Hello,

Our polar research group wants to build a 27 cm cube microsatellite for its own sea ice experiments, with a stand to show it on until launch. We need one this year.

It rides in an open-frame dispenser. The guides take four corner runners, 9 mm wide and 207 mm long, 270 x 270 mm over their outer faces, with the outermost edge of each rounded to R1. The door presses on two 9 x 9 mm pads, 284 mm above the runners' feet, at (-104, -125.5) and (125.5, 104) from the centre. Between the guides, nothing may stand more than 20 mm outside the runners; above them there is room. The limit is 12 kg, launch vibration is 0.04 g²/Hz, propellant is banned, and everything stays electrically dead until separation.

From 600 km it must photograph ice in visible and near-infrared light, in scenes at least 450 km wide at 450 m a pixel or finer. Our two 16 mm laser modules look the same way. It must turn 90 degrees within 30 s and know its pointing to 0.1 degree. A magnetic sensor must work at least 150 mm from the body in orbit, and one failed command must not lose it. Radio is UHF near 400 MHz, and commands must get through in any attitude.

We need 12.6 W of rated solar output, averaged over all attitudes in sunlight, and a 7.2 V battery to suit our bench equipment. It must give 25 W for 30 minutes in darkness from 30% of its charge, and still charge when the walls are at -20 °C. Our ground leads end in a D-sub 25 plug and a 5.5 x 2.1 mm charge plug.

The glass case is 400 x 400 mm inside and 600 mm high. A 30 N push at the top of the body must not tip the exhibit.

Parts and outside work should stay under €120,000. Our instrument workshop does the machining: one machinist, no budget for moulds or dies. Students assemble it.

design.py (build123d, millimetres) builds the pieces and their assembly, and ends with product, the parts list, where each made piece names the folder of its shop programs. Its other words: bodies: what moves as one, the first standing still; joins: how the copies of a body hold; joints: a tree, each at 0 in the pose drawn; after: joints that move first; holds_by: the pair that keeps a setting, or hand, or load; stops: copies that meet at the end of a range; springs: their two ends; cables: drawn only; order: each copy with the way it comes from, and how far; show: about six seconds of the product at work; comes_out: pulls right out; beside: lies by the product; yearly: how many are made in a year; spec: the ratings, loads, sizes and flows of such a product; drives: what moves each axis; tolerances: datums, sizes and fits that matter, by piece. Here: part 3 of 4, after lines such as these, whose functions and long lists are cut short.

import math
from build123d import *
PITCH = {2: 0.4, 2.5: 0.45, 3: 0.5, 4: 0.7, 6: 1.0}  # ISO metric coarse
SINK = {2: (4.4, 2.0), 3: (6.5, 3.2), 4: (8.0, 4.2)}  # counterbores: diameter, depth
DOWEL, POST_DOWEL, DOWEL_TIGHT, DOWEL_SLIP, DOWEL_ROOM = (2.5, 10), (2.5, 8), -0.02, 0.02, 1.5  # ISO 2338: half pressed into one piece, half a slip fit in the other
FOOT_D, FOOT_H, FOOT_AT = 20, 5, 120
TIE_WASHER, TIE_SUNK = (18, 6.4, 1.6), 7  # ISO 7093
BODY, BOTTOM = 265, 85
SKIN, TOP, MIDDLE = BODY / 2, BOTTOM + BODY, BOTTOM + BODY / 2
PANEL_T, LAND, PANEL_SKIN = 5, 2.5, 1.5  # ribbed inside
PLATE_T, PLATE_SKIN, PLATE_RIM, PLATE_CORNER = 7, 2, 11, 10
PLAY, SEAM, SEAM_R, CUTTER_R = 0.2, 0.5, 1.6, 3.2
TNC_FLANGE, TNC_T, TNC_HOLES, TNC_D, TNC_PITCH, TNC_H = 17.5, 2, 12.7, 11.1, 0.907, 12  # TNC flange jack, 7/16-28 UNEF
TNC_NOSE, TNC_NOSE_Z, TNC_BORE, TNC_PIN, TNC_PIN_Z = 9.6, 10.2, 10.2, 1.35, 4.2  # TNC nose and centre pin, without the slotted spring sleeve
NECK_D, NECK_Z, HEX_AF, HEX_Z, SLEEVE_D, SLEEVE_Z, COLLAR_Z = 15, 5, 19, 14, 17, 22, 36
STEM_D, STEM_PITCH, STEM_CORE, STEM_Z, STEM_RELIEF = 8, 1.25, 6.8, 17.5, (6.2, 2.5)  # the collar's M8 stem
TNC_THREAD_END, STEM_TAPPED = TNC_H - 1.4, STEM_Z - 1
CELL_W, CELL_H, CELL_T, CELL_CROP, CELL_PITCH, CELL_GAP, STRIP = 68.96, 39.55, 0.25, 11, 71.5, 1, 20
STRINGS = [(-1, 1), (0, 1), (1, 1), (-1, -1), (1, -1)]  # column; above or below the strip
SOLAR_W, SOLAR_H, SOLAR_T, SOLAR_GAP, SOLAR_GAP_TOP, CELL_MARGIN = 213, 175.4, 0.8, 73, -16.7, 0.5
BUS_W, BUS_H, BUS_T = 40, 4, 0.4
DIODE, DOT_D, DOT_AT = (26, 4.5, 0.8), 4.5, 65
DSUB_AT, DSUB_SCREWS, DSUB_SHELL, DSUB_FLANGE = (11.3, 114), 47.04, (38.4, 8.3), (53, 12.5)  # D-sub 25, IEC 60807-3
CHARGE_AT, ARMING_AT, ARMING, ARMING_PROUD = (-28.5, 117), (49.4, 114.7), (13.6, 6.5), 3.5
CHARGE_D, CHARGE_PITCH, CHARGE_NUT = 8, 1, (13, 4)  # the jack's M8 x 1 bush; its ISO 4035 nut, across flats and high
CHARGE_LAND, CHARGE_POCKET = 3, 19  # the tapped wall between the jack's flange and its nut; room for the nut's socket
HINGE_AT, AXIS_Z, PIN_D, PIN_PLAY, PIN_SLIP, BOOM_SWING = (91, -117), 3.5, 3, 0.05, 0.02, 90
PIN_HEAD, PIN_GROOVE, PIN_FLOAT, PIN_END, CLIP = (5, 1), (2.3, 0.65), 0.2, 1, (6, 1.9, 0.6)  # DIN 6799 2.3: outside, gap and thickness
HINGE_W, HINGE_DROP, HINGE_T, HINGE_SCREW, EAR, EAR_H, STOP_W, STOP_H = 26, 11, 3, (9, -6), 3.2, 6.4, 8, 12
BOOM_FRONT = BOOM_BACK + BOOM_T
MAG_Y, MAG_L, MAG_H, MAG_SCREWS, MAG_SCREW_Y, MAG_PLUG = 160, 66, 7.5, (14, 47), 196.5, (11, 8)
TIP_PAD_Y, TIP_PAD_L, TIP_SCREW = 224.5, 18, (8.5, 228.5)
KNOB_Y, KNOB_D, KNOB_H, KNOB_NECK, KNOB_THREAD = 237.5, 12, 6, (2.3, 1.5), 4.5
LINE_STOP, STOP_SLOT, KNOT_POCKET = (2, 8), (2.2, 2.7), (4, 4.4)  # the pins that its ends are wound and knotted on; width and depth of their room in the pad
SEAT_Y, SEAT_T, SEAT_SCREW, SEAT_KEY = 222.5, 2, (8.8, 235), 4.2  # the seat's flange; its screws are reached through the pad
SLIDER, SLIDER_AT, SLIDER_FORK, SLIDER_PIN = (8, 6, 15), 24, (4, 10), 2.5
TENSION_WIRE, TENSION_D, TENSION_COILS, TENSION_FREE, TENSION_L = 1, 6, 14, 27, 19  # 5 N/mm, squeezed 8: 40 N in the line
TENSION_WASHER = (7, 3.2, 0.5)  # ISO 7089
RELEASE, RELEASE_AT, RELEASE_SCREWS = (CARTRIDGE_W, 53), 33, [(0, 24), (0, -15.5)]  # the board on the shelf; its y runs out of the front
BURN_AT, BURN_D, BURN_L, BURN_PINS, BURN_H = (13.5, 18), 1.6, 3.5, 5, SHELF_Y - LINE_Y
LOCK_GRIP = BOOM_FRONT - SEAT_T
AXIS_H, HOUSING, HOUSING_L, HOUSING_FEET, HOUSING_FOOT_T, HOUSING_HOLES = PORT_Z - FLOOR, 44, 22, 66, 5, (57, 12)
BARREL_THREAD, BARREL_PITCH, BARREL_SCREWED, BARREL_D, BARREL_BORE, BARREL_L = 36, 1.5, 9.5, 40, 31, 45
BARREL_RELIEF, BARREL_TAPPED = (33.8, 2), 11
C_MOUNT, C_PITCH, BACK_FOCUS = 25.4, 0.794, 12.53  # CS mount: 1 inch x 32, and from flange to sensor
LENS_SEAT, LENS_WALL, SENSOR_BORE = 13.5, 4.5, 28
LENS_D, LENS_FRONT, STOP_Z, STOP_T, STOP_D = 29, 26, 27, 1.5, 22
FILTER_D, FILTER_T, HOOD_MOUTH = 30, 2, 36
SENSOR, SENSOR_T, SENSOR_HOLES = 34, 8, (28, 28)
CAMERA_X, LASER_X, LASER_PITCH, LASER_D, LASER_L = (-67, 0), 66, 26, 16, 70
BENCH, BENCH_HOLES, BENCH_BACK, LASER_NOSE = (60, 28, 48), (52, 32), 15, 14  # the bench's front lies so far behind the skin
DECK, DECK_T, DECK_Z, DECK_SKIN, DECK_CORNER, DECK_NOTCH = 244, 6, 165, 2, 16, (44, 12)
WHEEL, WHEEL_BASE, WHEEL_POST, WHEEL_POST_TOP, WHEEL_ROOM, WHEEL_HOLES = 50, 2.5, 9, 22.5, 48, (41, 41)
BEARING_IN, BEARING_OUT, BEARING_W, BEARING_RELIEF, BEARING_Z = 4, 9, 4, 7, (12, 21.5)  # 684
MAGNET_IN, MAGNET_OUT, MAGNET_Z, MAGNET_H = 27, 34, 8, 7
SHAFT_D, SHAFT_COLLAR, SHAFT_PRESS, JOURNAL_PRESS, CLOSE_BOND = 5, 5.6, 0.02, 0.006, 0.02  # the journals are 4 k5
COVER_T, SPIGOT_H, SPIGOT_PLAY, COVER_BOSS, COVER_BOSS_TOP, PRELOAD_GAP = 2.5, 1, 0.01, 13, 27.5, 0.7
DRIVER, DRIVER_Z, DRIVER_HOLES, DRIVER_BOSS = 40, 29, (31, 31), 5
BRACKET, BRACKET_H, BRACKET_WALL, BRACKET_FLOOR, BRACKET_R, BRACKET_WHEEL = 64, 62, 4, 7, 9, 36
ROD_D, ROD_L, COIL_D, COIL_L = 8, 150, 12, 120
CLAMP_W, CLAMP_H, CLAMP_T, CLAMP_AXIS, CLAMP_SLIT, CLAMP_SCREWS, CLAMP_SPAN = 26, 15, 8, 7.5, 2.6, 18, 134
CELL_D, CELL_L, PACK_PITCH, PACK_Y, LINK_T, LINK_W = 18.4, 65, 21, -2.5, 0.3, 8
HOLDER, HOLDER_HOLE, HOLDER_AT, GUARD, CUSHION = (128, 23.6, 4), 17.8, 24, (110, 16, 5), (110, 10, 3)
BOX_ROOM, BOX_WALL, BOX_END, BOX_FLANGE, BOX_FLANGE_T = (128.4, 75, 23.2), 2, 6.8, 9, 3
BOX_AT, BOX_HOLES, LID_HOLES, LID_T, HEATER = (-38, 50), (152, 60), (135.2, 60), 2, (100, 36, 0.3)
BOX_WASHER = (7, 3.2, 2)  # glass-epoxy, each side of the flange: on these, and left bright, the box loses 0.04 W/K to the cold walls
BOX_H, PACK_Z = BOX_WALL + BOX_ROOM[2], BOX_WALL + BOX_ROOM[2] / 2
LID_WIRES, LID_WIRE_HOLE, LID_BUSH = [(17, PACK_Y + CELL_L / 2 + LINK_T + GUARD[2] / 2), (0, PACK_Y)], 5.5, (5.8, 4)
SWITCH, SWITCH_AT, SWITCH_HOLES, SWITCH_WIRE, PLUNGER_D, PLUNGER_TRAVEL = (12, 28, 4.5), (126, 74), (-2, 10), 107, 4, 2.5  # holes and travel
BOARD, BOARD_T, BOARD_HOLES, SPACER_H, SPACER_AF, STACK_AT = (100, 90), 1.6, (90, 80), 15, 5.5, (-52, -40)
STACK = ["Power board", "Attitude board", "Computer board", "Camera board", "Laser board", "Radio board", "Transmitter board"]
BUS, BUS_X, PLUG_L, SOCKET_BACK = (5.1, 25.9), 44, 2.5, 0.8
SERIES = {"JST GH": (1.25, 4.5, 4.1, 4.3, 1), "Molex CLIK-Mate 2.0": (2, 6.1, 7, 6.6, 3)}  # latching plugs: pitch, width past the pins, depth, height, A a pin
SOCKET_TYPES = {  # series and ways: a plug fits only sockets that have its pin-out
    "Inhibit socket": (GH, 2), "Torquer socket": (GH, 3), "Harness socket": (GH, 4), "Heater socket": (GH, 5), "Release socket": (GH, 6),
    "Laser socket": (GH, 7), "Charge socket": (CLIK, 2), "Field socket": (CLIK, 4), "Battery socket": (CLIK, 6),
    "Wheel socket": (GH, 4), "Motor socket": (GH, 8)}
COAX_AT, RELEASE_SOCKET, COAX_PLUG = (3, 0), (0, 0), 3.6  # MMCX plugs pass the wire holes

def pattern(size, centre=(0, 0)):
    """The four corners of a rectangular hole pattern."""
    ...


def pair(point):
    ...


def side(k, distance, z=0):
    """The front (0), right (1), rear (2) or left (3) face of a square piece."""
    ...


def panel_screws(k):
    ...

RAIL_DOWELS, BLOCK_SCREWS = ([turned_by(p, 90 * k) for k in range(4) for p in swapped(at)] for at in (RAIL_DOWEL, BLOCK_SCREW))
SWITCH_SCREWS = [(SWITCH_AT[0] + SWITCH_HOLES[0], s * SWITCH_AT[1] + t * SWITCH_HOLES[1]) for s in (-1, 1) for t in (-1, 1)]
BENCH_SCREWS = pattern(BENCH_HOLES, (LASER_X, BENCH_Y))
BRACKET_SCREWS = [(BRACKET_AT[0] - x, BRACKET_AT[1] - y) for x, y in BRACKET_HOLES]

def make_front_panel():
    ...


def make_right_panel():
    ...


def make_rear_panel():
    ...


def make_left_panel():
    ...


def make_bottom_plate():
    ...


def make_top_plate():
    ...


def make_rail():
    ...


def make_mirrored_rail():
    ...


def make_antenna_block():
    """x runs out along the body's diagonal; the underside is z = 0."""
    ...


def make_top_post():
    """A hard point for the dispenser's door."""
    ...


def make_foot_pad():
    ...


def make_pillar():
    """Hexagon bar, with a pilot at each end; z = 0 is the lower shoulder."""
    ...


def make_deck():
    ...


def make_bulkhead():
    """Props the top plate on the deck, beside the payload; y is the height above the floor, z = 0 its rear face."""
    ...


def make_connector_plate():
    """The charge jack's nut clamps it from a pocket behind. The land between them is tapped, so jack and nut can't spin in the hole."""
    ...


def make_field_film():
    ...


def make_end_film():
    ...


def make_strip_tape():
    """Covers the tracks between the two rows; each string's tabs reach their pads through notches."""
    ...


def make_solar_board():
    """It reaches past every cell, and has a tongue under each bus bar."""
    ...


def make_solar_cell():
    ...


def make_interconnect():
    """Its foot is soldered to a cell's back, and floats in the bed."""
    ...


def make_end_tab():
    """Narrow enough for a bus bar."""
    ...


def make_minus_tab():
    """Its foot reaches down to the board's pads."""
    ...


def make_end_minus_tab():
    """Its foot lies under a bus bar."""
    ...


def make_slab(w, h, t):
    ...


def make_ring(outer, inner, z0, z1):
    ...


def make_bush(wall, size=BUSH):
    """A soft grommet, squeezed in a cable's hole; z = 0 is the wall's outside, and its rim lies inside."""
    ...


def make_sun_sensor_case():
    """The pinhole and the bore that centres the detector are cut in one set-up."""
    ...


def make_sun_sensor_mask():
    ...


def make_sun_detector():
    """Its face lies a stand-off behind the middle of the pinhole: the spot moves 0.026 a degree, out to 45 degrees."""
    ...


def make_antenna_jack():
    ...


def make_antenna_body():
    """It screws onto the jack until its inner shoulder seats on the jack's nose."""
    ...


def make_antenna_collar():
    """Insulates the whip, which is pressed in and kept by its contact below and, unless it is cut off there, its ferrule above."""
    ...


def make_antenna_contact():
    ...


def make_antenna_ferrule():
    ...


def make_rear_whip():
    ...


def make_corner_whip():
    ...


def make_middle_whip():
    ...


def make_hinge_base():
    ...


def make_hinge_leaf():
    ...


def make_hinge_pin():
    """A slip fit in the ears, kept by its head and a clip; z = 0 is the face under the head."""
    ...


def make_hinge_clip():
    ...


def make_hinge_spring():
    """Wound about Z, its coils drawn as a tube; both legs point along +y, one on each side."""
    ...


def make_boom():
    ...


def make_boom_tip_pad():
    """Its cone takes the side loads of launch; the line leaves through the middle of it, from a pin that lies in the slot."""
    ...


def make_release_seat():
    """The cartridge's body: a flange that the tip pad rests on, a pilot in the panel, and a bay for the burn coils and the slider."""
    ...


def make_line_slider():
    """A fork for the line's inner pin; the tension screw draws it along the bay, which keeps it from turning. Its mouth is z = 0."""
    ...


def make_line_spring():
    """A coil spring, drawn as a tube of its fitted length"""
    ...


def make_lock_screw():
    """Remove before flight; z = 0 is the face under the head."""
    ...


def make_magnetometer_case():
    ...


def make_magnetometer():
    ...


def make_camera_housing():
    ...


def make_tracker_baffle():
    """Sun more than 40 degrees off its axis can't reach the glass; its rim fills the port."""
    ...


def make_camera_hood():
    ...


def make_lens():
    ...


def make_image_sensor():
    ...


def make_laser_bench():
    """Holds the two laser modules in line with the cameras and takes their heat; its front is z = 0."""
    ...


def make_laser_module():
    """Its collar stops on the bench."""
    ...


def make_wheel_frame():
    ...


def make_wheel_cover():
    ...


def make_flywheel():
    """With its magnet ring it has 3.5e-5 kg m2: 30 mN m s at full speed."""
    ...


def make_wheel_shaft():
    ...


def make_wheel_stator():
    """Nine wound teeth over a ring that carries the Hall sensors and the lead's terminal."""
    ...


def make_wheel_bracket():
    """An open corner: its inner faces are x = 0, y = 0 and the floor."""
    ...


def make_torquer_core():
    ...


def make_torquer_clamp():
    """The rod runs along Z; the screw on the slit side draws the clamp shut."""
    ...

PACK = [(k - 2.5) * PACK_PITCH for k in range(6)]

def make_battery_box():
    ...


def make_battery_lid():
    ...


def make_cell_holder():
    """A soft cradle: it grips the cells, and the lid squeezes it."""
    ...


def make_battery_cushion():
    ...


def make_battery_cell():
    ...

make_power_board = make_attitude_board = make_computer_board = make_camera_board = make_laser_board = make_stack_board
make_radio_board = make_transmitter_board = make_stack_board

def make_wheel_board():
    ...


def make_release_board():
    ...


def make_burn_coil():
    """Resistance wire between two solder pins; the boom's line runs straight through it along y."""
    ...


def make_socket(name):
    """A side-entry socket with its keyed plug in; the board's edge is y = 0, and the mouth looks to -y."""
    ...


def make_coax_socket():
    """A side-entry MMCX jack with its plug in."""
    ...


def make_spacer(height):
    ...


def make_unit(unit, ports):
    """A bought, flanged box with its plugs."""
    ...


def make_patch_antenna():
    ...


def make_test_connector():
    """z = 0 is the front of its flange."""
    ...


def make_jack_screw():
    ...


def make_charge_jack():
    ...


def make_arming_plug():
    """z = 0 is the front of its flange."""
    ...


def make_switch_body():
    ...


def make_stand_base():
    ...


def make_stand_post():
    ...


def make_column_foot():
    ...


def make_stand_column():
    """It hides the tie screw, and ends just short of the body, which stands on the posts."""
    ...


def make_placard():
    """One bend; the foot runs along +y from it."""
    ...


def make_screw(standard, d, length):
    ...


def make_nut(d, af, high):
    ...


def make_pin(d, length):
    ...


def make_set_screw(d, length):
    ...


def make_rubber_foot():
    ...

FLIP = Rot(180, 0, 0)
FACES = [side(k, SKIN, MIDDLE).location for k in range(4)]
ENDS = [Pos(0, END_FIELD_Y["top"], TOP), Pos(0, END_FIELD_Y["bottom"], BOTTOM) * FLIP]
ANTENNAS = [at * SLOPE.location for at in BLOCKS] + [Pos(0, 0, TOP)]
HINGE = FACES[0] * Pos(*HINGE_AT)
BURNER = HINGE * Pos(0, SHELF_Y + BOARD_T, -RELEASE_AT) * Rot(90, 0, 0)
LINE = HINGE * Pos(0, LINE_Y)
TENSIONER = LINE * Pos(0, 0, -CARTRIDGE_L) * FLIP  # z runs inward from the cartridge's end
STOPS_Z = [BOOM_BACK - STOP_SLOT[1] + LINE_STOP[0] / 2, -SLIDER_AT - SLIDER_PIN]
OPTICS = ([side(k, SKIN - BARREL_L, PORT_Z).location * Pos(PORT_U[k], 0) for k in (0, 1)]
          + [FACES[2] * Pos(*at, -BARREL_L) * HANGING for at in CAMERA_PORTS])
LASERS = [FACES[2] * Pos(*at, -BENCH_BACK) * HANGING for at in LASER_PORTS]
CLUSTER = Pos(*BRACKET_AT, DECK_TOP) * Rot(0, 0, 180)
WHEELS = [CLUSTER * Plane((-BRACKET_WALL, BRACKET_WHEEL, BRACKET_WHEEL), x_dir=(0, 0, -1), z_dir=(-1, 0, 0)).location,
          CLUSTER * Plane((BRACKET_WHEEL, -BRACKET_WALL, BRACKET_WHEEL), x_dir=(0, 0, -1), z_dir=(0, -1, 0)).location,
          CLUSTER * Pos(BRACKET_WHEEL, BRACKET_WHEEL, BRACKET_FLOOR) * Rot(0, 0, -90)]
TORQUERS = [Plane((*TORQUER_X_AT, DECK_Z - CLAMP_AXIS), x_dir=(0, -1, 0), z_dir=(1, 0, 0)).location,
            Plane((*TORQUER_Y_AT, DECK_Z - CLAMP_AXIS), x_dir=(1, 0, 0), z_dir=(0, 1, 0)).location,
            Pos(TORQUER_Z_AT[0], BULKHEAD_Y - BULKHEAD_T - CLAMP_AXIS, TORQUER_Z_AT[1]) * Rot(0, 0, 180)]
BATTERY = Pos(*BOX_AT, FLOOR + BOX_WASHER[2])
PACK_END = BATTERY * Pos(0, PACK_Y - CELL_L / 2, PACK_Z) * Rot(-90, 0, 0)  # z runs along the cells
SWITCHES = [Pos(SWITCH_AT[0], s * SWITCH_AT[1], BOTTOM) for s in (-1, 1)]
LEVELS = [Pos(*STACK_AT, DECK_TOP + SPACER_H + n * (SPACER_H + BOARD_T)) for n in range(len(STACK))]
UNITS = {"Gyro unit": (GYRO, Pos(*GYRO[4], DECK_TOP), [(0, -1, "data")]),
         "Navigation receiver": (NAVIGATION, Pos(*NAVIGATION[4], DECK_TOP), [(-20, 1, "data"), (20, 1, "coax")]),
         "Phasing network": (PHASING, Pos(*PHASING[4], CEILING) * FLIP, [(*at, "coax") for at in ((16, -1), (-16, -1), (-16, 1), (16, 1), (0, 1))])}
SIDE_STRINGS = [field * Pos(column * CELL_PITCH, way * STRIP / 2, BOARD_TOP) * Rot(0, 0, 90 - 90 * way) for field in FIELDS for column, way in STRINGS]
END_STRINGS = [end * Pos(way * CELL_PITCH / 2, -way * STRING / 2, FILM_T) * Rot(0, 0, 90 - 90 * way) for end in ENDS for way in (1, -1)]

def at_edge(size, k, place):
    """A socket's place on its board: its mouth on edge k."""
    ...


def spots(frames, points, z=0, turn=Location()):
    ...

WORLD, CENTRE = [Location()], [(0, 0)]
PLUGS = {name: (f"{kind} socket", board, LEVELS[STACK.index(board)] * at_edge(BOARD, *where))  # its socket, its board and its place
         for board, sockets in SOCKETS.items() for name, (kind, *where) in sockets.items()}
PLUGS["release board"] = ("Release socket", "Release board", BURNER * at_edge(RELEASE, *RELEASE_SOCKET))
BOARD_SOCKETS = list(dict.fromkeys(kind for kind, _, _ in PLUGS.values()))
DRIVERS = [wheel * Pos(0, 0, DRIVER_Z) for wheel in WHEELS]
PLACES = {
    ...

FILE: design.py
    "Tip pad screw": spots([HINGE], pair(TIP_SCREW), BOOM_FRONT),
    "Lock screw": [HINGE * Pos(0, KNOB_Y, BOOM_FRONT)],
    "Magnetometer case": [HINGE * Pos(0, 0, BOOM_FRONT)], "Magnetometer": [HINGE * Pos(0, 0, BOOM_FRONT)],
    "Magnetometer screw": spots([HINGE], pattern(MAG_SCREWS, (0, MAG_SCREW_Y)), BOOM_FRONT + MAG_H - SINK[2][1]),
    "Release seat": [HINGE],
    "Release seat screw": spots([HINGE], pair(SEAT_SCREW), SEAT_T),
    "Release board": [BURNER],

    "Burn coil": spots([BURNER], [(0, y) for y in BURN_AT], BOARD_T),
    "Release board screw": spots([BURNER], RELEASE_SCREWS, 0, FLIP),
    "Line slider": [LINE * Pos(0, 0, -SLIDER_AT)],
    "Line spring": [TENSIONER],
    "Line spring washer": [TENSIONER * Pos(0, 0, TENSION_L)],
    "Line spring screw": [TENSIONER * Pos(0, 0, TENSION_L + TENSION_WASHER[2])],
    "Line stop": [LINE * Pos(-LINE_STOP[1] / 2, 0, z) * Rot(0, 90, 0) for z in STOPS_Z],
    "Camera housing": OPTICS, "Lens": OPTICS[:2], "Wide lens": OPTICS[2:], "Image sensor": OPTICS,
    "Tracker baffle": OPTICS[:2], "Camera hood": OPTICS[2:],
    "Visible filter": spots(OPTICS[2:3], CENTRE, STOP_Z + STOP_T), "Infrared filter": spots(OPTICS[3:], CENTRE, STOP_Z + STOP_T),
    "Image sensor screw": spots(OPTICS, pattern(SENSOR_HOLES), -HOUSING_L - SENSOR_T, FLIP),
    "Housing screw": spots([at * side(2, HOUSING_FOOT_T - AXIS_H, -HOUSING_L / 2).location for at in OPTICS], pattern(HOUSING_HOLES)),
    "Laser bench": [LASERS[0] * Pos(LASER_PITCH / 2, 0)],
    "Laser module": LASERS,
    "Laser set screw": [at * Pos(0, LASER_D / 2 + 5.985, -BENCH[2] / 2) * Rot(-90, 0, 0) for at in LASERS],
    "Laser bench screw": spots(WORLD, BENCH_SCREWS, TOP - SINK[3][1]),
    "Wheel bracket": [CLUSTER],
    "Bracket screw": spots(WORLD, BRACKET_SCREWS, DECK_Z, FLIP),
    "Wheel frame": WHEELS, "Wheel cover": WHEELS, "Flywheel": WHEELS, "Wheel shaft": WHEELS, "Wheel stator": WHEELS, "Wheel magnet ring": WHEELS,
    "Bearing inner ring": [wheel * Pos(0, 0, z) for wheel in WHEELS for z in BEARING_Z],
    "Bearing outer ring": [wheel * Pos(0, 0, z) for wheel in WHEELS for z in BEARING_Z],
    "Preload spring": spots(WHEELS, CENTRE, BEARING_Z[1] + BEARING_W),
    "Wheel cover screw": spots(WHEELS, pattern(WHEEL_HOLES), WHEEL_POST_TOP + COVER_T),
    "Wheel foot screw": spots(WHEELS[:2], pattern(WHEEL_HOLES), -BRACKET_WALL, FLIP) + spots(WHEELS[2:], pattern(WHEEL_HOLES), SINK[3][1] - BRACKET_FLOOR, FLIP),
    "Wheel board": DRIVERS,
    "Wheel board screw": spots(DRIVERS, pattern(DRIVER_HOLES), BOARD_T),
    "Motor socket": [at * at_edge((DRIVER, DRIVER), 1, 0) for at in DRIVERS],
    "Wheel socket": [at * at_edge((DRIVER, DRIVER), 3, 0) for at in DRIVERS],
    "Torquer core": TORQUERS, "Torquer coil": TORQUERS,
    "Torquer clamp": [at * Pos(0, 0, s * CLAMP_SPAN / 2) for at in TORQUERS for s in (-1, 1)],
    "Clamp screw": spots([at * side(2, CLAMP_H - CLAMP_AXIS).location for at in TORQUERS], pattern((CLAMP_SCREWS, CLAMP_SPAN))),
    "Battery box": [BATTERY],
    "Battery box washer": [at for z in (-BOX_WASHER[2], BOX_FLANGE_T) for at in spots([BATTERY], pattern(BOX_HOLES), z)],
    "Battery box screw": spots([BATTERY], pattern(BOX_HOLES), BOX_FLANGE_T + BOX_WASHER[2]),
    "Battery lid": [BATTERY * Pos(0, 0, BOX_H)],
    "Battery lid screw, thread lock": spots([BATTERY], pattern(LID_HOLES), BOX_H + LID_T),
    "Lid bush": spots([BATTERY], LID_WIRES, BOX_H + LID_T),
    "Battery cell": spots([PACK_END], [(x, 0) for x in PACK[:3]]) + spots([PACK_END], [(x, 0) for x in PACK[3:]], CELL_L, FLIP),
    "Cell holder": [PACK_END * Pos(0, 0, (CELL_L - HOLDER[2]) / 2 + s * HOLDER_AT) for s in (-1, 1)],
    "Series link": [PACK_END * Pos(0, 0, -LINK_T)],
    "Pole link": spots([PACK_END], pair((PACK[4], 0)), CELL_L),
    "Battery protection": [PACK_END * Pos(0, 0, CELL_L + LINK_T)],
    "Battery cushion": [PACK_END * Pos(0, 0, z) for z in (-LINK_T - CUSHION[2], CELL_L + LINK_T + GUARD[2])],
    "Battery heater": [BATTERY * Pos(0, PACK_Y, PACK_Z + CELL_D / 2)],
    "Separation switch": SWITCHES, "Switch plunger": SWITCHES,
    "Switch screw": spots(WORLD, SWITCH_SCREWS, BOTTOM - SWITCH[2] + SINK[2][1], FLIP),
    **{board: [level] for board, level in zip(STACK, LEVELS)},
    "Board spacer": spots(LEVELS, pattern(BOARD_HOLES), -SPACER_H),
    "Stack screw": spots(LEVELS[-1:], pattern(BOARD_HOLES), BOARD_T),
    "Bus connector": spots(LEVELS, [(BUS_X, 0)], BOARD_T),
    **{socket: [at for kind, _, at in PLUGS.values() if kind == socket] for socket in BOARD_SOCKETS},
    "Coax socket": [level * at_edge(BOARD, *COAX_AT) for level in LEVELS[-2:]],
    **{name: [at] for name, (_, at, _) in UNITS.items()},
    "Unit screw": [screw for unit, at, _ in UNITS.values() for screw in spots([at], pattern(unit[3]), unit[2])],
}
SCREWS = {  # every screw of the satellite goes in with thread lock
    "Tie screw": ("ISO4762", 6, 80), "Panel screw": ("ISO7380", 3, 8), "Connector plate screw": ("ISO7380", 3, 8),
    "Foot pad screw": ("ISO10642", 4, 20), "Antenna jack screw": ("ISO4762", 2.5, 6), "Magnetometer screw": ("ISO4762", 2, 8),
    "Clamp screw": ("ISO4762", 3, 20), "Hinge screw": ("ISO7045", 2.5, 8), "Boom screw": ("ISO7045", 2, 8),
    "Release seat screw": ("ISO4762", 2, 6), "Release board screw": ("ISO7045", 2, 5),
    **dict.fromkeys(["Rail screw, thread lock", "Deck screw"], ("ISO4762", 4, 12)),
    **dict.fromkeys(["Block screw", "Line spring screw"], ("ISO4762", 3, 40)),
    **dict.fromkeys(["Bulkhead screw", "Bracket screw", "Battery box screw"], ("ISO4762", 3, 12)),
    **dict.fromkeys(["Top plate screw", "Housing screw", "Laser bench screw", "Wheel foot screw"], ("ISO4762", 3, 10)),
    **dict.fromkeys(["Top post screw", "Wheel cover screw", "Battery lid screw, thread lock", "Stack screw", "Unit screw"], ("ISO4762", 3, 8)),
    **dict.fromkeys(["Sun sensor screw", "Patch screw", "Image sensor screw"], ("ISO7045", 2, 12)),
    **dict.fromkeys(["Wheel board screw", "Tip pad screw", "Switch screw", "Arming plug screw"], ("ISO7045", 2, 6)),
}


def copies(name, piece=None):
    piece = piece or make_screw(*SCREWS[name])
    return [at * piece for at in PLACES[name]]


if __name__ == "__main__":
    assembly = Compound(children=[
        *copies("Stand base", make_stand_base()),  # Stand base
        *copies("Rubber foot", make_rubber_foot()),  # Rubber foot
        *copies("Stand post", make_stand_post()),  # Stand post
        *copies("Column foot", make_column_foot()),  # Column foot
        *copies("Stand column", make_stand_column()),  # Stand column
        *copies("Tie screw"),  # Tie screw
        *copies("Tie washer", make_ring(*TIE_WASHER[:2], 0, TIE_WASHER[2])),  # Tie washer
        *copies("Placard", make_placard()),  # Placard
        *copies("Bottom plate", make_bottom_plate()),  # Bottom plate
        *copies("Top plate", make_top_plate()),  # Top plate
        *copies("Front panel", make_front_panel()),  # Front panel
        *copies("Right panel", make_right_panel()),  # Right panel
        *copies("Rear panel", make_rear_panel()),  # Rear panel
        *copies("Left panel", make_left_panel()),  # Left panel
        *copies("Panel screw"),  # Panel screw
        *copies("Rail", make_rail()),  # Rail
        *copies("Mirrored rail", make_mirrored_rail()),  # Mirrored rail
        *copies("Rail screw, thread lock"),  # Rail screw, thread lock
        *copies("Antenna block", make_antenna_block()),  # Antenna block
        *copies("Block screw"),  # Block screw
        *copies("Top plate screw"),  # Top plate screw
        *copies("Top post", make_top_post()),  # Top post
        *copies("Top post screw"),  # Top post screw
        *copies("Top post dowel", make_pin(*POST_DOWEL)),  # Top post dowel
        *copies("Floor dowel", make_pin(*DOWEL)),  # Floor dowel
        *copies("Deck dowel", make_pin(*DOWEL)),  # Deck dowel
        *copies("Payload dowel", make_pin(*DOWEL)),  # Payload dowel
        *copies("Foot pad", make_foot_pad()),  # Foot pad
        *copies("Foot pad screw"),  # Foot pad screw
        *copies("Pillar", make_pillar()),  # Pillar
        *copies("Deck", make_deck()),  # Deck
        *copies("Deck screw"),  # Deck screw
        *copies("Bulkhead", make_bulkhead()),  # Bulkhead
        *copies("Bulkhead screw"),  # Bulkhead screw
        *copies("Field film", make_field_film()),  # Field film
        *copies("End film", make_end_film()),  # End film
        *copies("Solar board", make_solar_board()),  # Solar board
        *copies("Strip tape", make_strip_tape()),  # Strip tape
        *copies("Blocking diode", make_slab(*DIODE)),  # Blocking diode
        *copies("Panel thermistor", make_ring(DOT_D, 0, 0, DIODE[2])),  # Panel thermistor
        *copies("Solar cell", make_solar_cell()),  # Solar cell
        *copies("Interconnect", make_interconnect()),  # Interconnect
        *copies("End tab", make_end_tab()),  # End tab
        *copies("Minus tab", make_minus_tab()),  # Minus tab
        *copies("End minus tab", make_end_minus_tab()),  # End minus tab
        *copies("Bus bar", make_slab(BUS_W, BUS_H, BUS_T)),  # Bus bar
        *copies("Turn bus bar", make_slab(CELL_PITCH + BUS_W, BUS_H, BUS_T)),  # Turn bus bar
        *copies("Field terminal", make_slab(CELL_PITCH - BUS_W, BUS_H, SOLAR_T)),  # Field terminal
        *copies("Panel bush", make_bush(PANEL_T)),  # Panel bush
        *copies("Plate bush", make_bush(PLATE_T)),  # Plate bush
        *copies("Sun sensor case", make_sun_sensor_case()),  # Sun sensor case
        *copies("Sun sensor mask", make_sun_sensor_mask()),  # Sun sensor mask
        *copies("Sun detector", make_sun_detector()),  # Sun detector
        *copies("Sun sensor screw"),  # Sun sensor screw
        *copies("Patch antenna", make_patch_antenna()),  # Patch antenna
        *copies("Patch screw"),  # Patch screw
        *copies("Connector plate", make_connector_plate()),  # Connector plate
        *copies("Connector plate screw"),  # Connector plate screw
        *copies("Test connector", make_test_connector()),  # Test connector
        *copies("Jack screw", make_jack_screw()),  # Jack screw
        *copies("Charge jack", make_charge_jack()),  # Charge jack
        *copies("Charge jack nut", make_nut(CHARGE_D, *CHARGE_NUT)),  # Charge jack nut
        *copies("Arming plug", make_arming_plug()),  # Arming plug
        *copies("Arming plug screw"),  # Arming plug screw
        *copies("Antenna jack", make_antenna_jack()),  # Antenna jack
        *copies("Antenna jack screw"),  # Antenna jack screw
        *copies("Antenna body", make_antenna_body()),  # Antenna body
        *copies("Antenna collar", make_antenna_collar()),  # Antenna collar
        *copies("Antenna contact", make_antenna_contact()),  # Antenna contact
        *copies("Antenna ferrule", make_antenna_ferrule()),  # Antenna ferrule
        *copies("Rear whip", make_rear_whip()),  # Rear whip
        *copies("Corner whip", make_corner_whip()),  # Corner whip
        *copies("Middle whip", make_middle_whip()),  # Middle whip
        *copies("Hinge base", make_hinge_base()),  # Hinge base
        *copies("Hinge leaf", make_hinge_leaf()),  # Hinge leaf
        *copies("Boom tip pad", make_boom_tip_pad()),  # Boom tip pad
        *copies("Hinge pin", make_hinge_pin()),  # Hinge pin
        *copies("Hinge clip", make_hinge_clip()),  # Hinge clip
        *copies("Hinge spring", make_hinge_spring()),  # Hinge spring
        *copies("Hinge screw"),  # Hinge screw
        *copies("Boom", make_boom()),  # Boom
        *copies("Boom screw"),  # Boom screw
        *copies("Tip pad screw"),  # Tip pad screw
        *copies("Lock screw", make_lock_screw()),  # Lock screw
        *copies("Magnetometer case", make_magnetometer_case()),  # Magnetometer case
        *copies("Magnetometer", make_magnetometer()),  # Magnetometer
        *copies("Magnetometer screw"),  # Magnetometer screw
        *copies("Release seat", make_release_seat()),  # Release seat
        *copies("Release seat screw"),  # Release seat screw
        *copies("Release board", make_release_board()),  # Release board
        *copies("Burn coil", make_burn_coil()),  # Burn coil
        *copies("Release board screw"),  # Release board screw
        *copies("Line slider", make_line_slider()),  # Line slider
        *copies("Line spring", make_line_spring()),  # Line spring
        *copies("Line spring washer", make_ring(*TENSION_WASHER[:2], 0, TENSION_WASHER[2])),  # Line spring washer
        *copies("Line spring screw"),  # Line spring screw
        *copies("Line stop", make_pin(*LINE_STOP)),  # Line stop
        *copies("Camera housing", make_camera_housing()),  # Camera housing
        *copies("Lens", make_lens()),  # Lens
        *copies("Wide lens", make_lens()),  # Wide lens
        *copies("Image sensor", make_image_sensor()),  # Image sensor
        *copies("Tracker baffle", make_tracker_baffle()),  # Tracker baffle
        *copies("Camera hood", make_camera_hood()),  # Camera hood
        *copies("Visible filter", make_ring(FILTER_D, 0, 0, FILTER_T)),  # Visible filter
        *copies("Infrared filter", make_ring(FILTER_D, 0, 0, FILTER_T)),  # Infrared filter
        *copies("Image sensor screw"),  # Image sensor screw
        *copies("Housing screw"),  # Housing screw
        *copies("Laser bench", make_laser_bench()),  # Laser bench
        *copies("Laser module", make_laser_module()),  # Laser module
        *copies("Laser set screw", make_set_screw(4, 6)),  # Laser set screw
        *copies("Laser bench screw"),  # Laser bench screw
        *copies("Wheel bracket", make_wheel_bracket()),  # Wheel bracket
        *copies("Bracket screw"),  # Bracket screw
        *copies("Wheel frame", make_wheel_frame()),  # Wheel frame
        *copies("Wheel cover", make_wheel_cover()),  # Wheel cover
        *copies("Flywheel", make_flywheel()),  # Flywheel
        *copies("Wheel shaft", make_wheel_shaft()),  # Wheel shaft
        *copies("Wheel stator", make_wheel_stator()),  # Wheel stator
        *copies("Wheel magnet ring", make_ring(MAGNET_OUT - CLOSE_BOND, MAGNET_IN, MAGNET_Z, MAGNET_Z + MAGNET_H)),  # Wheel magnet ring
        *copies("Bearing inner ring", make_ring(SHAFT_COLLAR, BEARING_IN, 0, BEARING_W)),  # Bearing inner ring
        *copies("Bearing outer ring", make_ring(BEARING_OUT, SHAFT_COLLAR + 0.3, 0, BEARING_W)),  # Bearing outer ring
        *copies("Preload spring", make_ring(BEARING_OUT - PLAY, BEARING_RELIEF, 0, PRELOAD_GAP)),  # Preload spring
        *copies("Wheel cover screw"),  # Wheel cover screw
        *copies("Wheel foot screw"),  # Wheel foot screw
        *copies("Wheel board", make_wheel_board()),  # Wheel board
        *copies("Wheel board screw"),  # Wheel board screw
        *copies("Motor socket", make_socket("Motor socket")),  # Motor socket
        *copies("Wheel socket", make_socket("Wheel socket")),  # Wheel socket
        *copies("Torquer core", make_torquer_core()),  # Torquer core
        *copies("Torquer coil", make_ring(COIL_D, ROD_D + 0.1, -COIL_L / 2, COIL_L / 2)),  # Torquer coil
        *copies("Torquer clamp", make_torquer_clamp()),  # Torquer clamp
        *copies("Clamp screw"),  # Clamp screw
        *copies("Battery box", make_battery_box()),  # Battery box
        *copies("Battery box washer", make_ring(*BOX_WASHER[:2], 0, BOX_WASHER[2])),  # Battery box washer
        *copies("Battery box screw"),  # Battery box screw
        *copies("Battery lid", make_battery_lid()),  # Battery lid
        *copies("Battery lid screw, thread lock"),  # Battery lid screw, thread lock
        *copies("Lid bush", make_bush(LID_T, LID_BUSH)),  # Lid bush
        *copies("Battery cell", make_battery_cell()),  # Battery cell
        *copies("Cell holder", make_cell_holder()),  # Cell holder
        *copies("Series link", make_slab(5 * PACK_PITCH + LINK_W, LINK_W, LINK_T)),  # Series link
        *copies("Pole link", make_slab(2 * PACK_PITCH + LINK_W, LINK_W, LINK_T)),  # Pole link
        *copies("Battery protection", make_slab(*GUARD)),  # Battery protection
        *copies("Battery cushion", make_battery_cushion()),  # Battery cushion
        *copies("Battery heater", make_slab(*HEATER)),  # Battery heater
        *copies("Separation switch", make_switch_body()),  # Separation switch
        *copies("Switch plunger", make_ring(PLUNGER_D, 0, -SWITCH[2] - PLUNGER_TRAVEL, -1 - PLUNGER_TRAVEL)),  # Switch plunger
        *copies("Switch screw"),  # Switch screw
        *copies("Power board", make_power_board()),  # Power board
        *copies("Attitude board", make_attitude_board()),  # Attitude board
        *copies("Computer board", make_computer_board()),  # Computer board
        *copies("Camera board", make_camera_board()),  # Camera board
        *copies("Laser board", make_laser_board()),  # Laser board
        *copies("Radio board", make_radio_board()),  # Radio board
        *copies("Transmitter board", make_transmitter_board()),  # Transmitter board
        *copies("Board spacer", make_spacer(SPACER_H)),  # Board spacer
        *copies("Stack screw"),  # Stack screw
        *copies("Bus connector", make_slab(*BUS, SPACER_H - PLAY)),  # Bus connector
        *copies("Field socket", make_socket("Field socket")),  # Field socket
        *copies("Charge socket", make_socket("Charge socket")),  # Charge socket
        *copies("Inhibit socket", make_socket("Inhibit socket")),  # Inhibit socket
        *copies("Heater socket", make_socket("Heater socket")),  # Heater socket
        *copies("Battery socket", make_socket("Battery socket")),  # Battery socket
        *copies("Release socket", make_socket("Release socket")),  # Release socket
        *copies("Harness socket", make_socket("Harness socket")),  # Harness socket
        *copies("Torquer socket", make_socket("Torquer socket")),  # Torquer socket
        *copies("Laser socket", make_socket("Laser socket")),  # Laser socket
        *copies("Coax socket", make_coax_socket()),  # Coax socket
        *copies("Gyro unit", make_unit(*UNITS["Gyro unit"][::2])),  # Gyro unit
        *copies("Navigation receiver", make_unit(*UNITS["Navigation receiver"][::2])),  # Navigation receiver
        *copies("Phasing network", make_unit(*UNITS["Phasing network"][::2])),  # Phasing network
        *copies("Unit screw"),  # Unit screw
    ])


# ---------------------------------------------------------------- product
def xyz(frame, x=0, y=0, z=0):
    return [round(v, 3) for v in (frame * Pos(x, y, z)).position]


def way(frame, x=0, y=0, z=1):
    return [round(v, 4) + 0.0 for v in (frame * Pos(x, y, z)).position - frame.position]


def named(piece, n=None, each=1):
    """All copies of a piece, or the n-th batch of them."""
    names = [f"{piece}-{k + 1}" for k in range(len(PLACES[piece]))]
    return names if n is None else names[n * each:(n + 1) * each]


def one(piece, n=0):
    return f"{piece}-{n + 1}"


def put(names, direction=None, travel=30):
    names = [names] if isinstance(names, str) else names
    return {"put": names, "from": direction, "travel": travel} if direction else {"put": names}


def lay(names, travel=25, sense=1):
    """Copies that come in along their own z: screws, and what lies on a face."""
    names = [names] if isinstance(names, str) else names
    piece, _, number = names[0].rpartition("-")
    return put(names, way(PLACES[piece][int(number) - 1], z=sense), travel)


def group(name, *steps):
    return {"group": name, "steps": list(steps)}


def made(material, finish, **more):
    return {"material": material, "finish": finish, **more}


def bought(what, finish, material, grams, **more):
    return {"bought": what, "finish": finish, "material": material, "grams": grams, **more}


def thread(male, d, pitch, z0, z1, at=(0, 0)):
    return {"male": male, "d": d, "pitch": pitch, "from": [*at, z0], "to": [*at, z1]}


AL, STRONG_AL, POM = "aluminium 6061-T6", "aluminium 7075-T6", "acetal (POM)"
GREY, BLACK, DARK, BRIGHT, YELLOW = "#c4c4bc paint", "#232325 paint", "#3a3a3c paint", "aluminium", "#d2a90f plastic"
BARREL_SCREW = [thread(True, BARREL_THREAD, BARREL_PITCH, -BARREL_RELIEF[1], -BARREL_SCREWED)]
LENS_SCREW = [thread(True, C_MOUNT, C_PITCH, -LENS_SEAT, -LENS_SEAT - 3.8)]
WHEEL_BEARING = "ball bearing 684 ZZ, 4 x 9 x 4, 440C, class P4, clearance MC5, with PFPE vacuum grease"
TORQUE_ROD = "magnetorquer rod 8 x 150 with annealed nickel-iron core, 5 V 0.3 W, 1.5 A m2"
POLYIMIDE = "polyimide film 0.25 with silicone adhesive, trimmed from the roll"
PIECES = {
    **dict.fromkeys(["Front panel", "Right panel", "Rear panel", "Left panel", "Top plate", "Bottom plate",
                     "Antenna block", "Top post", "Foot pad", "Sun sensor case"], made(AL, GREY)),
    "Connector plate": made(AL, GREY, threads=[thread(False, CHARGE_D, CHARGE_PITCH, 0, -CHARGE_LAND, CHARGE_AT)]),
    **dict.fromkeys(["Pillar", "Deck", "Bulkhead", "Laser bench", "Wheel bracket", "Wheel frame", "Wheel cover", "Battery box", "Battery lid",
                     "Hinge leaf", "Rail", "Mirrored rail", "Torquer clamp", "Line slider"], made(AL, BRIGHT)),
    **dict.fromkeys(["Boom tip pad", "Release seat", "Stand column"], made(AL, BLACK)),
    "Hinge base": made(STRONG_AL, BLACK),
    "Boom": made(STRONG_AL, DARK),
    "Sun sensor mask": made(AL, DARK),
    **dict.fromkeys(["Tracker baffle", "Camera hood"], made(AL, BLACK, threads=BARREL_SCREW)),
    "Camera housing": made(AL, BLACK, threads=[thread(False, BARREL_THREAD, BARREL_PITCH, 0, -BARREL_TAPPED),
                                               thread(False, C_MOUNT, C_PITCH, -LENS_SEAT, -LENS_SEAT - LENS_WALL)]),
    "Magnetometer case": made(AL, "#f5e13c paint"),
    "Lock screw": made(STRONG_AL, "#e0452a paint", threads=[thread(True, 3, PITCH[3], -LOCK_GRIP, -LOCK_GRIP - KNOB_THREAD)]),
    "Hinge spring": made("stainless spring steel 301", "stainless steel", flexible=True),
    "Line spring": made("stainless steel 304", "stainless steel"),
    "Solar board": made("FR4", "black plastic"),
    **dict.fromkeys([*STACK, "Wheel board", "Release board"], made("FR4", "green plastic")),
    "Antenna body": made("brass C360", "chrome", threads=[thread(False, TNC_D, TNC_PITCH, NECK_Z, TNC_THREAD_END),
                                                          thread(False, STEM_D, STEM_PITCH, COLLAR_Z, STEM_TAPPED)]),
    "Antenna ferrule": made("brass C360", "chrome"),
    "Antenna collar": made(POM, "black plastic", threads=[thread(True, STEM_D, STEM_PITCH, COLLAR_Z - STEM_RELIEF[1], STEM_Z)]),
    # The corner antennas are the display set. The flight set, four more antennas like the middle one, lies in the box and isn't drawn
    **dict.fromkeys(["Rear whip", "Corner whip", "Middle whip"], made("stainless spring steel 301", "stainless steel")),
    **dict.fromkeys(["Flywheel", "Wheel shaft"], made("stainless steel 303", "stainless steel")),
    "Cell holder": made("silicone", "grey rubber"),
    "Battery cushion": made("foam", "grey rubber"),  # open-cell silicone sponge, squeezed 27%: it presses with about 25 N
    **dict.fromkeys(["Stand base", "Column foot"], made("acrylic", "black plastic")),
    "Stand post": made("acrylic", "clear"),
    "Placard": made("aluminium 5052-H32", "white paint"),
    **{name: {"bought": f"{standard} M{d}x{length}", "finish": "stainless steel"} for name, (standard, d, length) in SCREWS.items()},
    "Boom screw": {"bought": "ISO7045 M2x8", "finish": "blackened steel"},
    "Laser set screw": {"bought": "ISO4026 M4x6", "finish": "stainless steel"},
    "Hinge pin": bought(f"headed hinge pin {PIN_D} g6 x {HINGE_W} with a groove for its clip", "stainless steel", "stainless steel 304", 1.7),
    "Hinge clip": {"bought": f"DIN6799 {PIN_GROOVE[0]}", "finish": "stainless steel"},
    "Line spring washer": {"bought": "ISO7089 M3", "finish": "stainless steel"},
    **{name: {"bought": f"ISO2338 {d}x{length}", "finish": "stainless steel"}
       for name, (d, length) in {"Floor dowel": DOWEL, "Deck dowel": DOWEL, "Payload dowel": DOWEL, "Top post dowel": POST_DOWEL, "Line stop": LINE_STOP}.items()},
    "Rubber foot": {"bought": f"FOOT {FOOT_D}x{FOOT_H}"},
    "Charge jack": {"bought": "JACK 5.5x2.1", "finish": "black plastic"},
    "Charge jack nut": {"bought": f"ISO4035 M{CHARGE_D}x{CHARGE_PITCH}", "finish": "stainless steel"},  # locked on the jack's bush with epoxy
    "Battery cell": {"bought": "CELL 18650", "finish": "green plastic", "grams": 46},
    "Bearing inner ring": bought(WHEEL_BEARING, "stainless steel", "stainless steel 420", 0.3),
    "Bearing outer ring": bought(WHEEL_BEARING, "stainless steel", "stainless steel 420", 0.7),
    # The wave washer is drawn as a ring of its fitted height
    "Preload spring": bought("wave spring washer 8.8 x 7, free height 1.3, 12 N", "stainless steel", "stainless spring steel 301", 0.05, flexible=True),
    "Wheel stator": bought("frameless brushless outrunner motor 26 x 6, 5 V 2 W, with Hall sensors as encoder", "copper", "copper", 17),
    "Wheel magnet ring": bought("frameless brushless outrunner motor 26 x 6, 5 V 2 W, with Hall sensors as encoder", "steel", "steel", 17),
    "Torquer core": bought(TORQUE_ROD, "nickel", "nickel-iron", 62),
    "Torquer coil": bought(TORQUE_ROD, "copper", "copper", 55),
    **{name: bought(POLYIMIDE, YELLOW, "polyimide", grams) for name, grams in {"Field film": 13.4, "End film": 4.8, "Strip tape": 1}.items()},
    "Solar cell": bought("triple-junction solar cell under cover glass, 68.96 x 39.55, 2.4 V 0.44 A", "#0c0c10 plastic", "glass", 3),
    "Interconnect": bought("silver cell interconnect 0.03, three tabs at 21.7 with relief loops", "#e6e6e6 paint", "silver", 0.04),
    "End tab": bought("silver cell interconnect 0.03, three tabs at 15 with relief loops", "#e6e6e6 paint", "silver", 0.03),
    "Minus tab": bought("silver cell interconnect 0.03, three tabs at 21.7 with relief loops and a deep foot", "#e6e6e6 paint", "silver", 0.04),
    "End minus tab": bought("silver cell interconnect 0.03, three tabs at 15 with relief loops and a deep foot", "#e6e6e6 paint", "silver", 0.03),
    "Bus bar": bought("silver-plated bus ribbon 4 x 0.4 x 40", "#d0d0d0 paint", "copper", 0.57),
    "Turn bus bar": bought("silver-plated bus ribbon 4 x 0.4 x 111.5", "#d0d0d0 paint", "copper", 1.6),
    "Field terminal": bought("bondable two-pole solder terminal", "white plastic", "FR4", 0.3),
    "Blocking diode": bought("flat Schottky diode pack 40 V 3 A", "white plastic", "ceramic", 0.4),
    "Panel thermistor": bought("potted thermistor 10k", "white plastic", "epoxy", 0.05),
    "Panel bush": bought("silicone cable grommet 4.5 x 2.8 x 5", "#d2a90f rubber", "silicone", 0.1),
    "Plate bush": bought("silicone cable grommet 4.5 x 2.8 x 7", "grey rubber", "silicone", 0.1),
    "Lid bush": bought("silicone cable grommet 5.8 x 4 x 2", "grey rubber", "silicone", 0.05),
    "Battery box washer": bought("glass-epoxy (G10) insulating washer 7 x 3.2 x 2", "green plastic", "FR4", 0.11),
    "Tie washer": bought("large washer ISO 7093 M6", "stainless steel", "stainless steel 304", 2.8),

    "Sun detector": bought("quadrant photodiode module 5 V", "chrome", "steel", 6),
    "Patch antenna": bought("GPS L1 active patch antenna", "white plastic", "ceramic", 35),
    "Test connector": bought("D-sub 25 socket with hood", "black plastic", "steel", 14,
                             threads=[thread(False, 3, PITCH[3], 0, -4, at) for at in pair((DSUB_SCREWS / 2, 0))]),
    "Jack screw": bought("D-sub jack screw M3", "stainless steel", "stainless steel 304", 1, threads=[thread(True, 3, PITCH[3], 0, -7)]),
    # The link goes in only for flight, and isn't drawn; on the stand the bus is dead
    "Arming plug": bought("three-pole flanged panel socket 3.81 with its latching arming link", "#1f7a3c plastic", "PA6", 3),
    "Antenna jack": bought("TNC four-hole flange jack, crimped on its coax", "chrome", "brass", 11, threads=[thread(True, TNC_D, TNC_PITCH, TNC_NOSE_Z, TNC_T + 2)]),
    "Antenna contact": bought("TNC crimp centre contact for a 3.5 conductor", "brass", "brass", 0.6),
    "Burn coil": bought("nichrome line cutter coil on solder pins, 15 ohm, for pulses of 2 s", "steel", "steel", 0.05),
    "Magnetometer": bought("three-axis magnetometer module 5 V with its plug", "white plastic", "epoxy", 5),
    "Lens": bought("CS-mount lens 16 mm f/1.4", "#3c3c40 plastic", "glass", 65, threads=LENS_SCREW),
    # On 1280 pixels of 5.2 um the trackers see 23.5 degrees and the Earth cameras 45: a scene of 500 km from a height of 600
    "Wide lens": bought("CS-mount lens 8 mm f/1.4 for half-inch sensors, corrected for the near infrared", "#3c3c40 plastic", "glass", 65, threads=LENS_SCREW),
    "Image sensor": bought("cased half-inch CMOS camera module with processor, 5 V 0.8 W", "grey plastic", "aluminium", 25),
    "Visible filter": bought("glass filter 30 x 2, 430 to 690 nm", "clear", "glass", 3.5),
    "Infrared filter": bought("glass filter 30 x 2, 750 to 1000 nm", "#4a1010 plastic", "glass", 3.5),
    "Laser module": bought("collimated diode laser module, 1.6 um band, 1.3 V 0.3 A, with Peltier cooler 5 V 0.4 A and thermistor", "brass", "brass", 75),
    "Series link": bought("nickel-plated steel strip 8 x 0.3 x 113", "nickel", "steel DC01", 2.4),
    "Pole link": bought("nickel-plated steel strip 8 x 0.3 x 50", "nickel", "steel DC01", 1.1),
    "Battery protection": bought("2S lithium-ion protection module with 10k thermistor, B 3435, and 8 A fuse", "blue plastic", "FR4", 14),
    # The foil sags between the cells and is bedded on them; it is drawn flat
    "Battery heater": bought("polyimide foil heater 7.2 V 2 W with thermostat and thermal fuse", "#c87814 plastic", "polyimide", 2),
    "Separation switch": bought("plunger microswitch 30 V 1 A", GREY, "PBT", 3),
    "Switch plunger": bought("plunger microswitch 30 V 1 A", "stainless steel", "stainless steel 304", 0.3),
    "Board spacer": bought(f"hexagon spacer M3 x {SPACER_H}, male and female", "brass", "brass", 3,
                           threads=[thread(True, 3, PITCH[3], 0, -6), thread(False, 3, PITCH[3], SPACER_H, SPACER_H - 8)]),
    # Each bus connector's long pins pass through its board into the one below; they aren't drawn
    "Bus connector": bought("stack-through connector 2 x 10, 2.54 pitch, 3 A a pin", "black plastic", "PBT", 4),
    **{name: bought(f"{series} {ways}-way socket with its keyed, latching plug, {SERIES[series][4]} A a pin", "white plastic", "PA6",
                    round(ways * SERIES[series][0] / 8, 1)) for name, (series, ways) in SOCKET_TYPES.items()},
    "Coax socket": bought("MMCX side-entry jack with its plug", "brass", "brass", 1.2),
    "Gyro unit": bought("three-axis rate gyro 5 V 0.5 W", "#b03020 paint", "aluminium", 95),
    "Navigation receiver": bought("GPS receiver 5 V 0.8 W", "brass", "aluminium", 85),
    "Phasing network": bought("UHF four-way quadrature combiner", "aluminium", "aluminium", 90),
}
PIECES = {name: {**piece, "folder": name.lower().replace(" ", "_")} if "bought" not in piece else piece for name, piece in PIECES.items()}

PANELS = ["Front panel-1", "Right panel-1", "Rear panel-1", "Left panel-1"]
BOARDS = [one(board) for board in STACK]
WHIPS = named("Rear whip") + named("Corner whip") + named("Middle whip")
FILTERS = ["Visible filter-1", "Infrared filter-1"]
PLUGGED = {socket: one(board) for kind in BOARD_SOCKETS for socket, board in zip(named(kind), [board for of, board, _ in PLUGS.values() if of == kind])}
PLUGGED |= dict(zip(named("Coax socket"), BOARDS[-2:]))

# A cell's front is its minus and its back its plus. A string runs: minus tab, first cell, link, second cell, plus tab, bus bar.
SIDES = len(SIDE_STRINGS)
BACKING = [one("Solar board", n // len(STRINGS)) for n in range(SIDES)] + [one("End film", n // 2) for n in range(len(END_STRINGS))]
FIRST_CELLS, SECOND_CELLS = named("Solar cell")[::2], named("Solar cell")[1::2]
LINKS, PLUS_TABS, MINUS_TABS = named("Interconnect"), named("End tab"), named("Minus tab") + named("End minus tab")
END_BARS = [(one("Bus bar", SIDES + 2 * n), one("Turn bus bar", n), one("Bus bar", SIDES + 2 * n + 1)) for n in (0, 1)]  # an end field's two strings lie in series
PLUS_ENDS = named("Bus bar")[:SIDES] + [bar for bars in END_BARS for bar in bars[:2]]
MINUS_ENDS = BACKING[:SIDES] + [bar for bars in END_BARS for bar in bars[1:]]
CIRCUIT = [MINUS_ENDS, MINUS_TABS, FIRST_CELLS, LINKS, SECOND_CELLS, PLUS_TABS, PLUS_ENDS]
RAIL_PINS, PAIRED_PINS = named("Floor dowel")[:len(RAIL_DOWELS)], named("Floor dowel")[len(RAIL_DOWELS):] + named("Payload dowel") + named("Deck dowel")
PINNED = {host: PAIRED_PINS[2 * n:2 * n + 2] for n, host in enumerate([*named("Camera housing"), "Laser bench-1", "Bulkhead-1", "Wheel bracket-1"])}


def each(first, second, how):
    return [[a, b, how] for a, b in zip(*(named(x) if isinstance(x, str) else x for x in (first, second)))]


def all_in(piece, host, how):
    return [[copy, host, how] for copy in named(piece)]


JOINS = [  # cells, films and boards are glued with a space-grade silicone, the rest with epoxy
    *each("Rubber foot", ["Stand base-1"] * 4, "glue"), *each("Stand post", ["Stand base-1"] * 4, "glue"),
    *each("Column foot", "Stand base", "glue"), *each("Stand column", "Column foot", "glue"),
    *each("Field film", PANELS, "glue"), *each("End film", ["Top plate-1", "Bottom plate-1"], "glue"),
    *each("Solar board", "Field film", "glue"), *each("Strip tape", "Solar board", "glue"),
    *each("Blocking diode", "Solar board", "solder"), *each("Panel thermistor", "Solar board", "solder"),
    *each("Solar cell", [back for back in BACKING for _ in range(2)], "glue"),
    *[join for first, second in zip(CIRCUIT, CIRCUIT[1:]) for join in each(second, first, "solder")], *each("Bus bar", BACKING[:SIDES], "solder"),
    *each(named("Bus bar")[SIDES:], BACKING[SIDES:], "glue"), *each("Turn bus bar", "End film", "glue"), *each("Field terminal", "End film", "glue"),
    *each(named("Bus bar")[SIDES:], [terminal for terminal in named("Field terminal") for _ in range(2)], "solder"),
    *each("Sun sensor mask", "Sun sensor case", "glue"), *each("Sun detector", "Sun sensor case", "glue"),
    *each("Panel bush", [panel for panel in PANELS for _ in range(2)] + PANELS[3:], "press"), *each("Plate bush", ["Top plate-1"] + ["Bottom plate-1"] * 4, "press"),
    *each("Lid bush", ["Battery lid-1"] * 2, "press"),
    *[[pin, "Bottom plate-1", "press"] for pin in RAIL_PINS], *all_in("Top post dowel", "Top plate-1", "press"),
    *[[pin, host, "press"] for host, pins in PINNED.items() for pin in pins],
    *each("Antenna ferrule", WHIPS[2:], "solder"), *each(WHIPS, "Antenna collar", "press"), *each("Antenna contact", WHIPS, "crimp"),
    *each("Hinge clip", "Hinge pin", "snap"), *each("Magnetometer", "Boom", "glue"), *each(FILTERS, "Camera hood", "glue"),
    *each("Flywheel", "Wheel shaft", "press"), *each("Wheel magnet ring", "Flywheel", "glue"), *each("Wheel stator", "Wheel frame", "glue"),
    *each("Bearing inner ring", [shaft for shaft in named("Wheel shaft") for _ in BEARING_Z], "press"),
    # The lower bearing locates the rotor both ways. The upper outer ring slides in the cover, so the wave washer keeps 12 N on the pair, hot or cold.
    *each(named("Bearing outer ring")[::2], "Wheel frame", "glue"),
    *each("Motor socket", "Wheel board", "solder"), *each("Wheel socket", "Wheel board", "solder"),
    *each("Torquer coil", "Torquer core", "glue"), *each("Torquer clamp", [core for core in named("Torquer core") for _ in range(2)], "clamp"),
    *[[cell, holder, "press"] for cell in named("Battery cell") for holder in named("Cell holder")],
    # The links are spot-welded to the cells' nickel-plated cans.
    *each("Battery cell", ["Series link-1"] * 6, "weld"), *each("Battery cell", ["Pole link-1"] * 3 + ["Pole link-2"] * 3, "weld"),
    *each("Pole link", ["Battery protection-1"] * 2, "solder"), *each("Battery cushion", ["Series link-1", "Battery protection-1"], "glue"),
    *each(["Battery heater-1"] * 4, named("Battery cell")[1:5], "glue"), *all_in("Battery box washer", "Battery box-1", "glue"),
    *each("Bus connector", BOARDS, "solder"), *each(PLUGGED, PLUGGED.values(), "solder"), *all_in("Burn coil", "Release board-1", "solder"),
]

UP, DOWN = [0, 0, 1], [0, 0, -1]


def wheel_steps(n):
    """The rotor is balanced on its journals before the upper bearing goes on."""
    out, back = way(WHEELS[n]), way(WHEELS[n], z=-1)
    low, high = ([one("Bearing inner ring", 2 * n + k), one("Bearing outer ring", 2 * n + k)] for k in (0, 1))
    return group(f"wheel {n + 1}", put(one("Wheel frame", n)), put(one("Wheel stator", n), out), put(low, out),
                 group(f"rotor {n + 1}", put(one("Flywheel", n)), put(one("Wheel shaft", n), back), put(one("Wheel magnet ring", n), back), put(high, out)),
                 put(f"@rotor {n + 1}", out), put(one("Preload spring", n), out), put(one("Wheel cover", n), out), lay(named("Wheel cover screw", n, 4)),
                 group(f"driver {n + 1}", put(one("Wheel board", n)), lay([one("Motor socket", n), one("Wheel socket", n)])),
                 put(f"@driver {n + 1}", out), lay(named("Wheel board screw", n, 4)))


def camera_steps(n):
    """The lens is focused on the sensor before the barrel covers it."""
    lens, barrel = (named("Lens") + named("Wide lens"))[n], (named("Tracker baffle") + named("Camera hood"))[n]
    housing, below = one("Camera housing", n), way(OPTICS[n], y=-1, z=0)
    return [group(f"camera {n + 1}", put(housing), put(PINNED[housing], below), lay(one("Image sensor", n), sense=-1), lay(named("Image sensor screw", n, 4)),
                  lay(lens, 45), lay(barrel, 45), *([lay(FILTERS[n - 2])] if n > 1 else [])),
            put(f"@camera {n + 1}", way(OPTICS[n], y=1, z=0), 60), lay(named("Housing screw", n, 4))]


def torquer_steps(n):
    ends = named("Torquer clamp", n, 2)
    return [group(f"torquer {n + 1}", put([one("Torquer core", n), one("Torquer coil", n)]), lay(ends[0], sense=-1), lay(ends[1])),
            put(f"@torquer {n + 1}", way(TORQUERS[n], y=1, z=0)), lay(named("Clamp screw", n, 4))]


def antenna_steps(n):
    """The ferrule is soldered on before the plastic collar comes near."""
    ferrule = [lay(one("Antenna ferrule", n - 2), 45, -1)] if n > 1 else []
    return [group(f"antenna {n + 1}", put(WHIPS[n]), *ferrule, lay(one("Antenna collar", n), 35, -1), lay(one("Antenna contact", n), sense=-1),
                  lay(one("Antenna body", n), 35, -1)),
            put(f"@antenna {n + 1}", way(ANTENNAS[n]))]


def board_steps(n):
    sockets = [socket for socket, board in PLUGGED.items() if board == BOARDS[n]]
    return [lay(named("Board spacer", n, 4)), group(f"board {n + 1}", put(BOARDS[n]), lay([one("Bus connector", n), *sockets])), put(f"@board {n + 1}", UP)]


def string_steps(n):
    """A string is soldered up on the bench from its bus bar on, each piece lapping the one before; only then is it bonded down."""
    return [lay(pieces[n]) for pieces in CIRCUIT[-2:0:-1]]


def end_field_steps(n):
    first, (plus, turn, minus) = SIDES + 2 * n, END_BARS[n]
    return [lay(one("End film", n)), group(f"end field {n + 1}", put(plus), *string_steps(first), lay(turn), *string_steps(first + 1), lay(minus)),
            put(f"@end field {n + 1}", way(ENDS[n])), lay(one("Field terminal", n))]


def panel_steps(k, *more):
    count, out = len(STRINGS), way(FACES[k])
    strings = [step for n in range(k * count, (k + 1) * count)
               for step in (group(f"string {n + 1}", put(PLUS_ENDS[n]), *string_steps(n)), put(f"@string {n + 1}", out))]
    return [group(f"wall {k + 1}", put(PANELS[k]), lay(named("Panel bush", k, 2), sense=-1), lay(one("Field film", k)), lay(one("Solar board", k)),
                  lay([one("Blocking diode", k), one("Panel thermistor", k)]), *strings, lay(one("Strip tape", k)),
                  group(f"sun sensor {k + 1}", put(one("Sun sensor case", k)), lay(one("Sun detector", k), sense=-1), lay(one("Sun sensor mask", k))),
                  put(f"@sun sensor {k + 1}", out), lay(named("Sun sensor screw", k, 4)), *more),
            put(f"@wall {k + 1}", out, 40), lay(named("Panel screw", k, len(panel_screws(k))))]


OUT, IN, ALONG = way(FACES[0]), way(FACES[0], z=-1), way(PACK_END)
# Each lead is plugged in as its unit or wall goes on, through the sides that are still open; its contacts pass the bush before they click into their plug.
# The left wall goes on last, and its three leads have 100 to spare. No step names a lead
ORDER = [
    put("Bottom plate-1"), put(RAIL_PINS + named("Plate bush")[1:], UP), *end_field_steps(1),
    put(named("Separation switch") + named("Switch plunger"), DOWN), lay(named("Switch screw")),
    put(named("Rail") + named("Mirrored rail"), UP), lay(named("Rail screw, thread lock")),
    put(named("Pillar"), UP), put(named("Foot pad"), DOWN), lay(named("Foot pad screw")),
    *camera_steps(0), *camera_steps(1),
    group("battery", put("Battery box-1"), put(named("Battery box washer", 0, 4), DOWN), put(named("Battery box washer", 1, 4), UP),
          group("pack", put("Cell holder-1"), put(named("Battery cell"), ALONG, CELL_L), put("Cell holder-2", ALONG), lay("Series link-1", sense=-1),
                lay(named("Pole link")), lay("Battery protection-1"), lay("Battery cushion-1", sense=-1), lay("Battery cushion-2"), lay("Battery heater-1")),
          put("@pack", UP), group("battery cover", put("Battery lid-1"), put(named("Lid bush"), DOWN)), put("@battery cover", UP),
          lay(named("Battery lid screw, thread lock"))),
    put("@battery", UP, 70), lay(named("Battery box screw")),
    group("deck", put("Deck-1"),
          group("wheel cluster", put("Wheel bracket-1"), put(PINNED["Wheel bracket-1"], DOWN),
                *[step for n in range(3) for step in (wheel_steps(n), put(f"@wheel {n + 1}", way(WHEELS[n]), 60), lay(named("Wheel foot screw", n, 4)))]),
          put("@wheel cluster", UP), lay(named("Bracket screw")),
          put(["Gyro unit-1", "Navigation receiver-1"], UP), lay(named("Unit screw")[:8]),
          *[step for n in range(len(STACK)) for step in board_steps(n)], lay(named("Stack screw")),
          group("bulkhead", put("Bulkhead-1"), put(PINNED["Bulkhead-1"], DOWN), *torquer_steps(2)),
          put("@bulkhead", UP, 130), lay(named("Bulkhead screw")), *torquer_steps(0), *torquer_steps(1)),
    put("@deck", UP, 180), lay(named("Deck screw")),
    put(named("Antenna block"), UP), lay(named("Block screw"), 50),
    group("lid", put("Top plate-1"), put("Plate bush-1", DOWN), *end_field_steps(0), lay("Phasing network-1"), lay(named("Unit screw")[8:]),
          put(named("Top post dowel"), UP), lay(named("Top post")), lay(named("Top post screw")), *camera_steps(2), *camera_steps(3),
          group("lasers", put("Laser bench-1"), put(PINNED["Laser bench-1"], UP), lay(named("Laser module"), LASER_L), lay(named("Laser set screw"))),
          put("@lasers", DOWN), lay(named("Laser bench screw"))),
    put("@lid", UP, 70), lay(named("Top plate screw")),
    *[step for n in range(5) for step in (lay(one("Antenna jack", n)), lay(named("Antenna jack screw", n, 4)))],
    *panel_steps(2),
    *panel_steps(0, group("connectors", put("Connector plate-1"), put(["Test connector-1", "Arming plug-1"], IN), lay(named("Arming plug screw")),
                          put(named("Jack screw") + ["Charge jack-1"], OUT), lay("Charge jack nut-1")),
                 put("@connectors", IN), lay(named("Connector plate screw"))),
    *panel_steps(1), *panel_steps(3, lay(named("Panel bush")[-1], sense=-1), lay("Patch antenna-1"), lay(named("Patch screw"))),
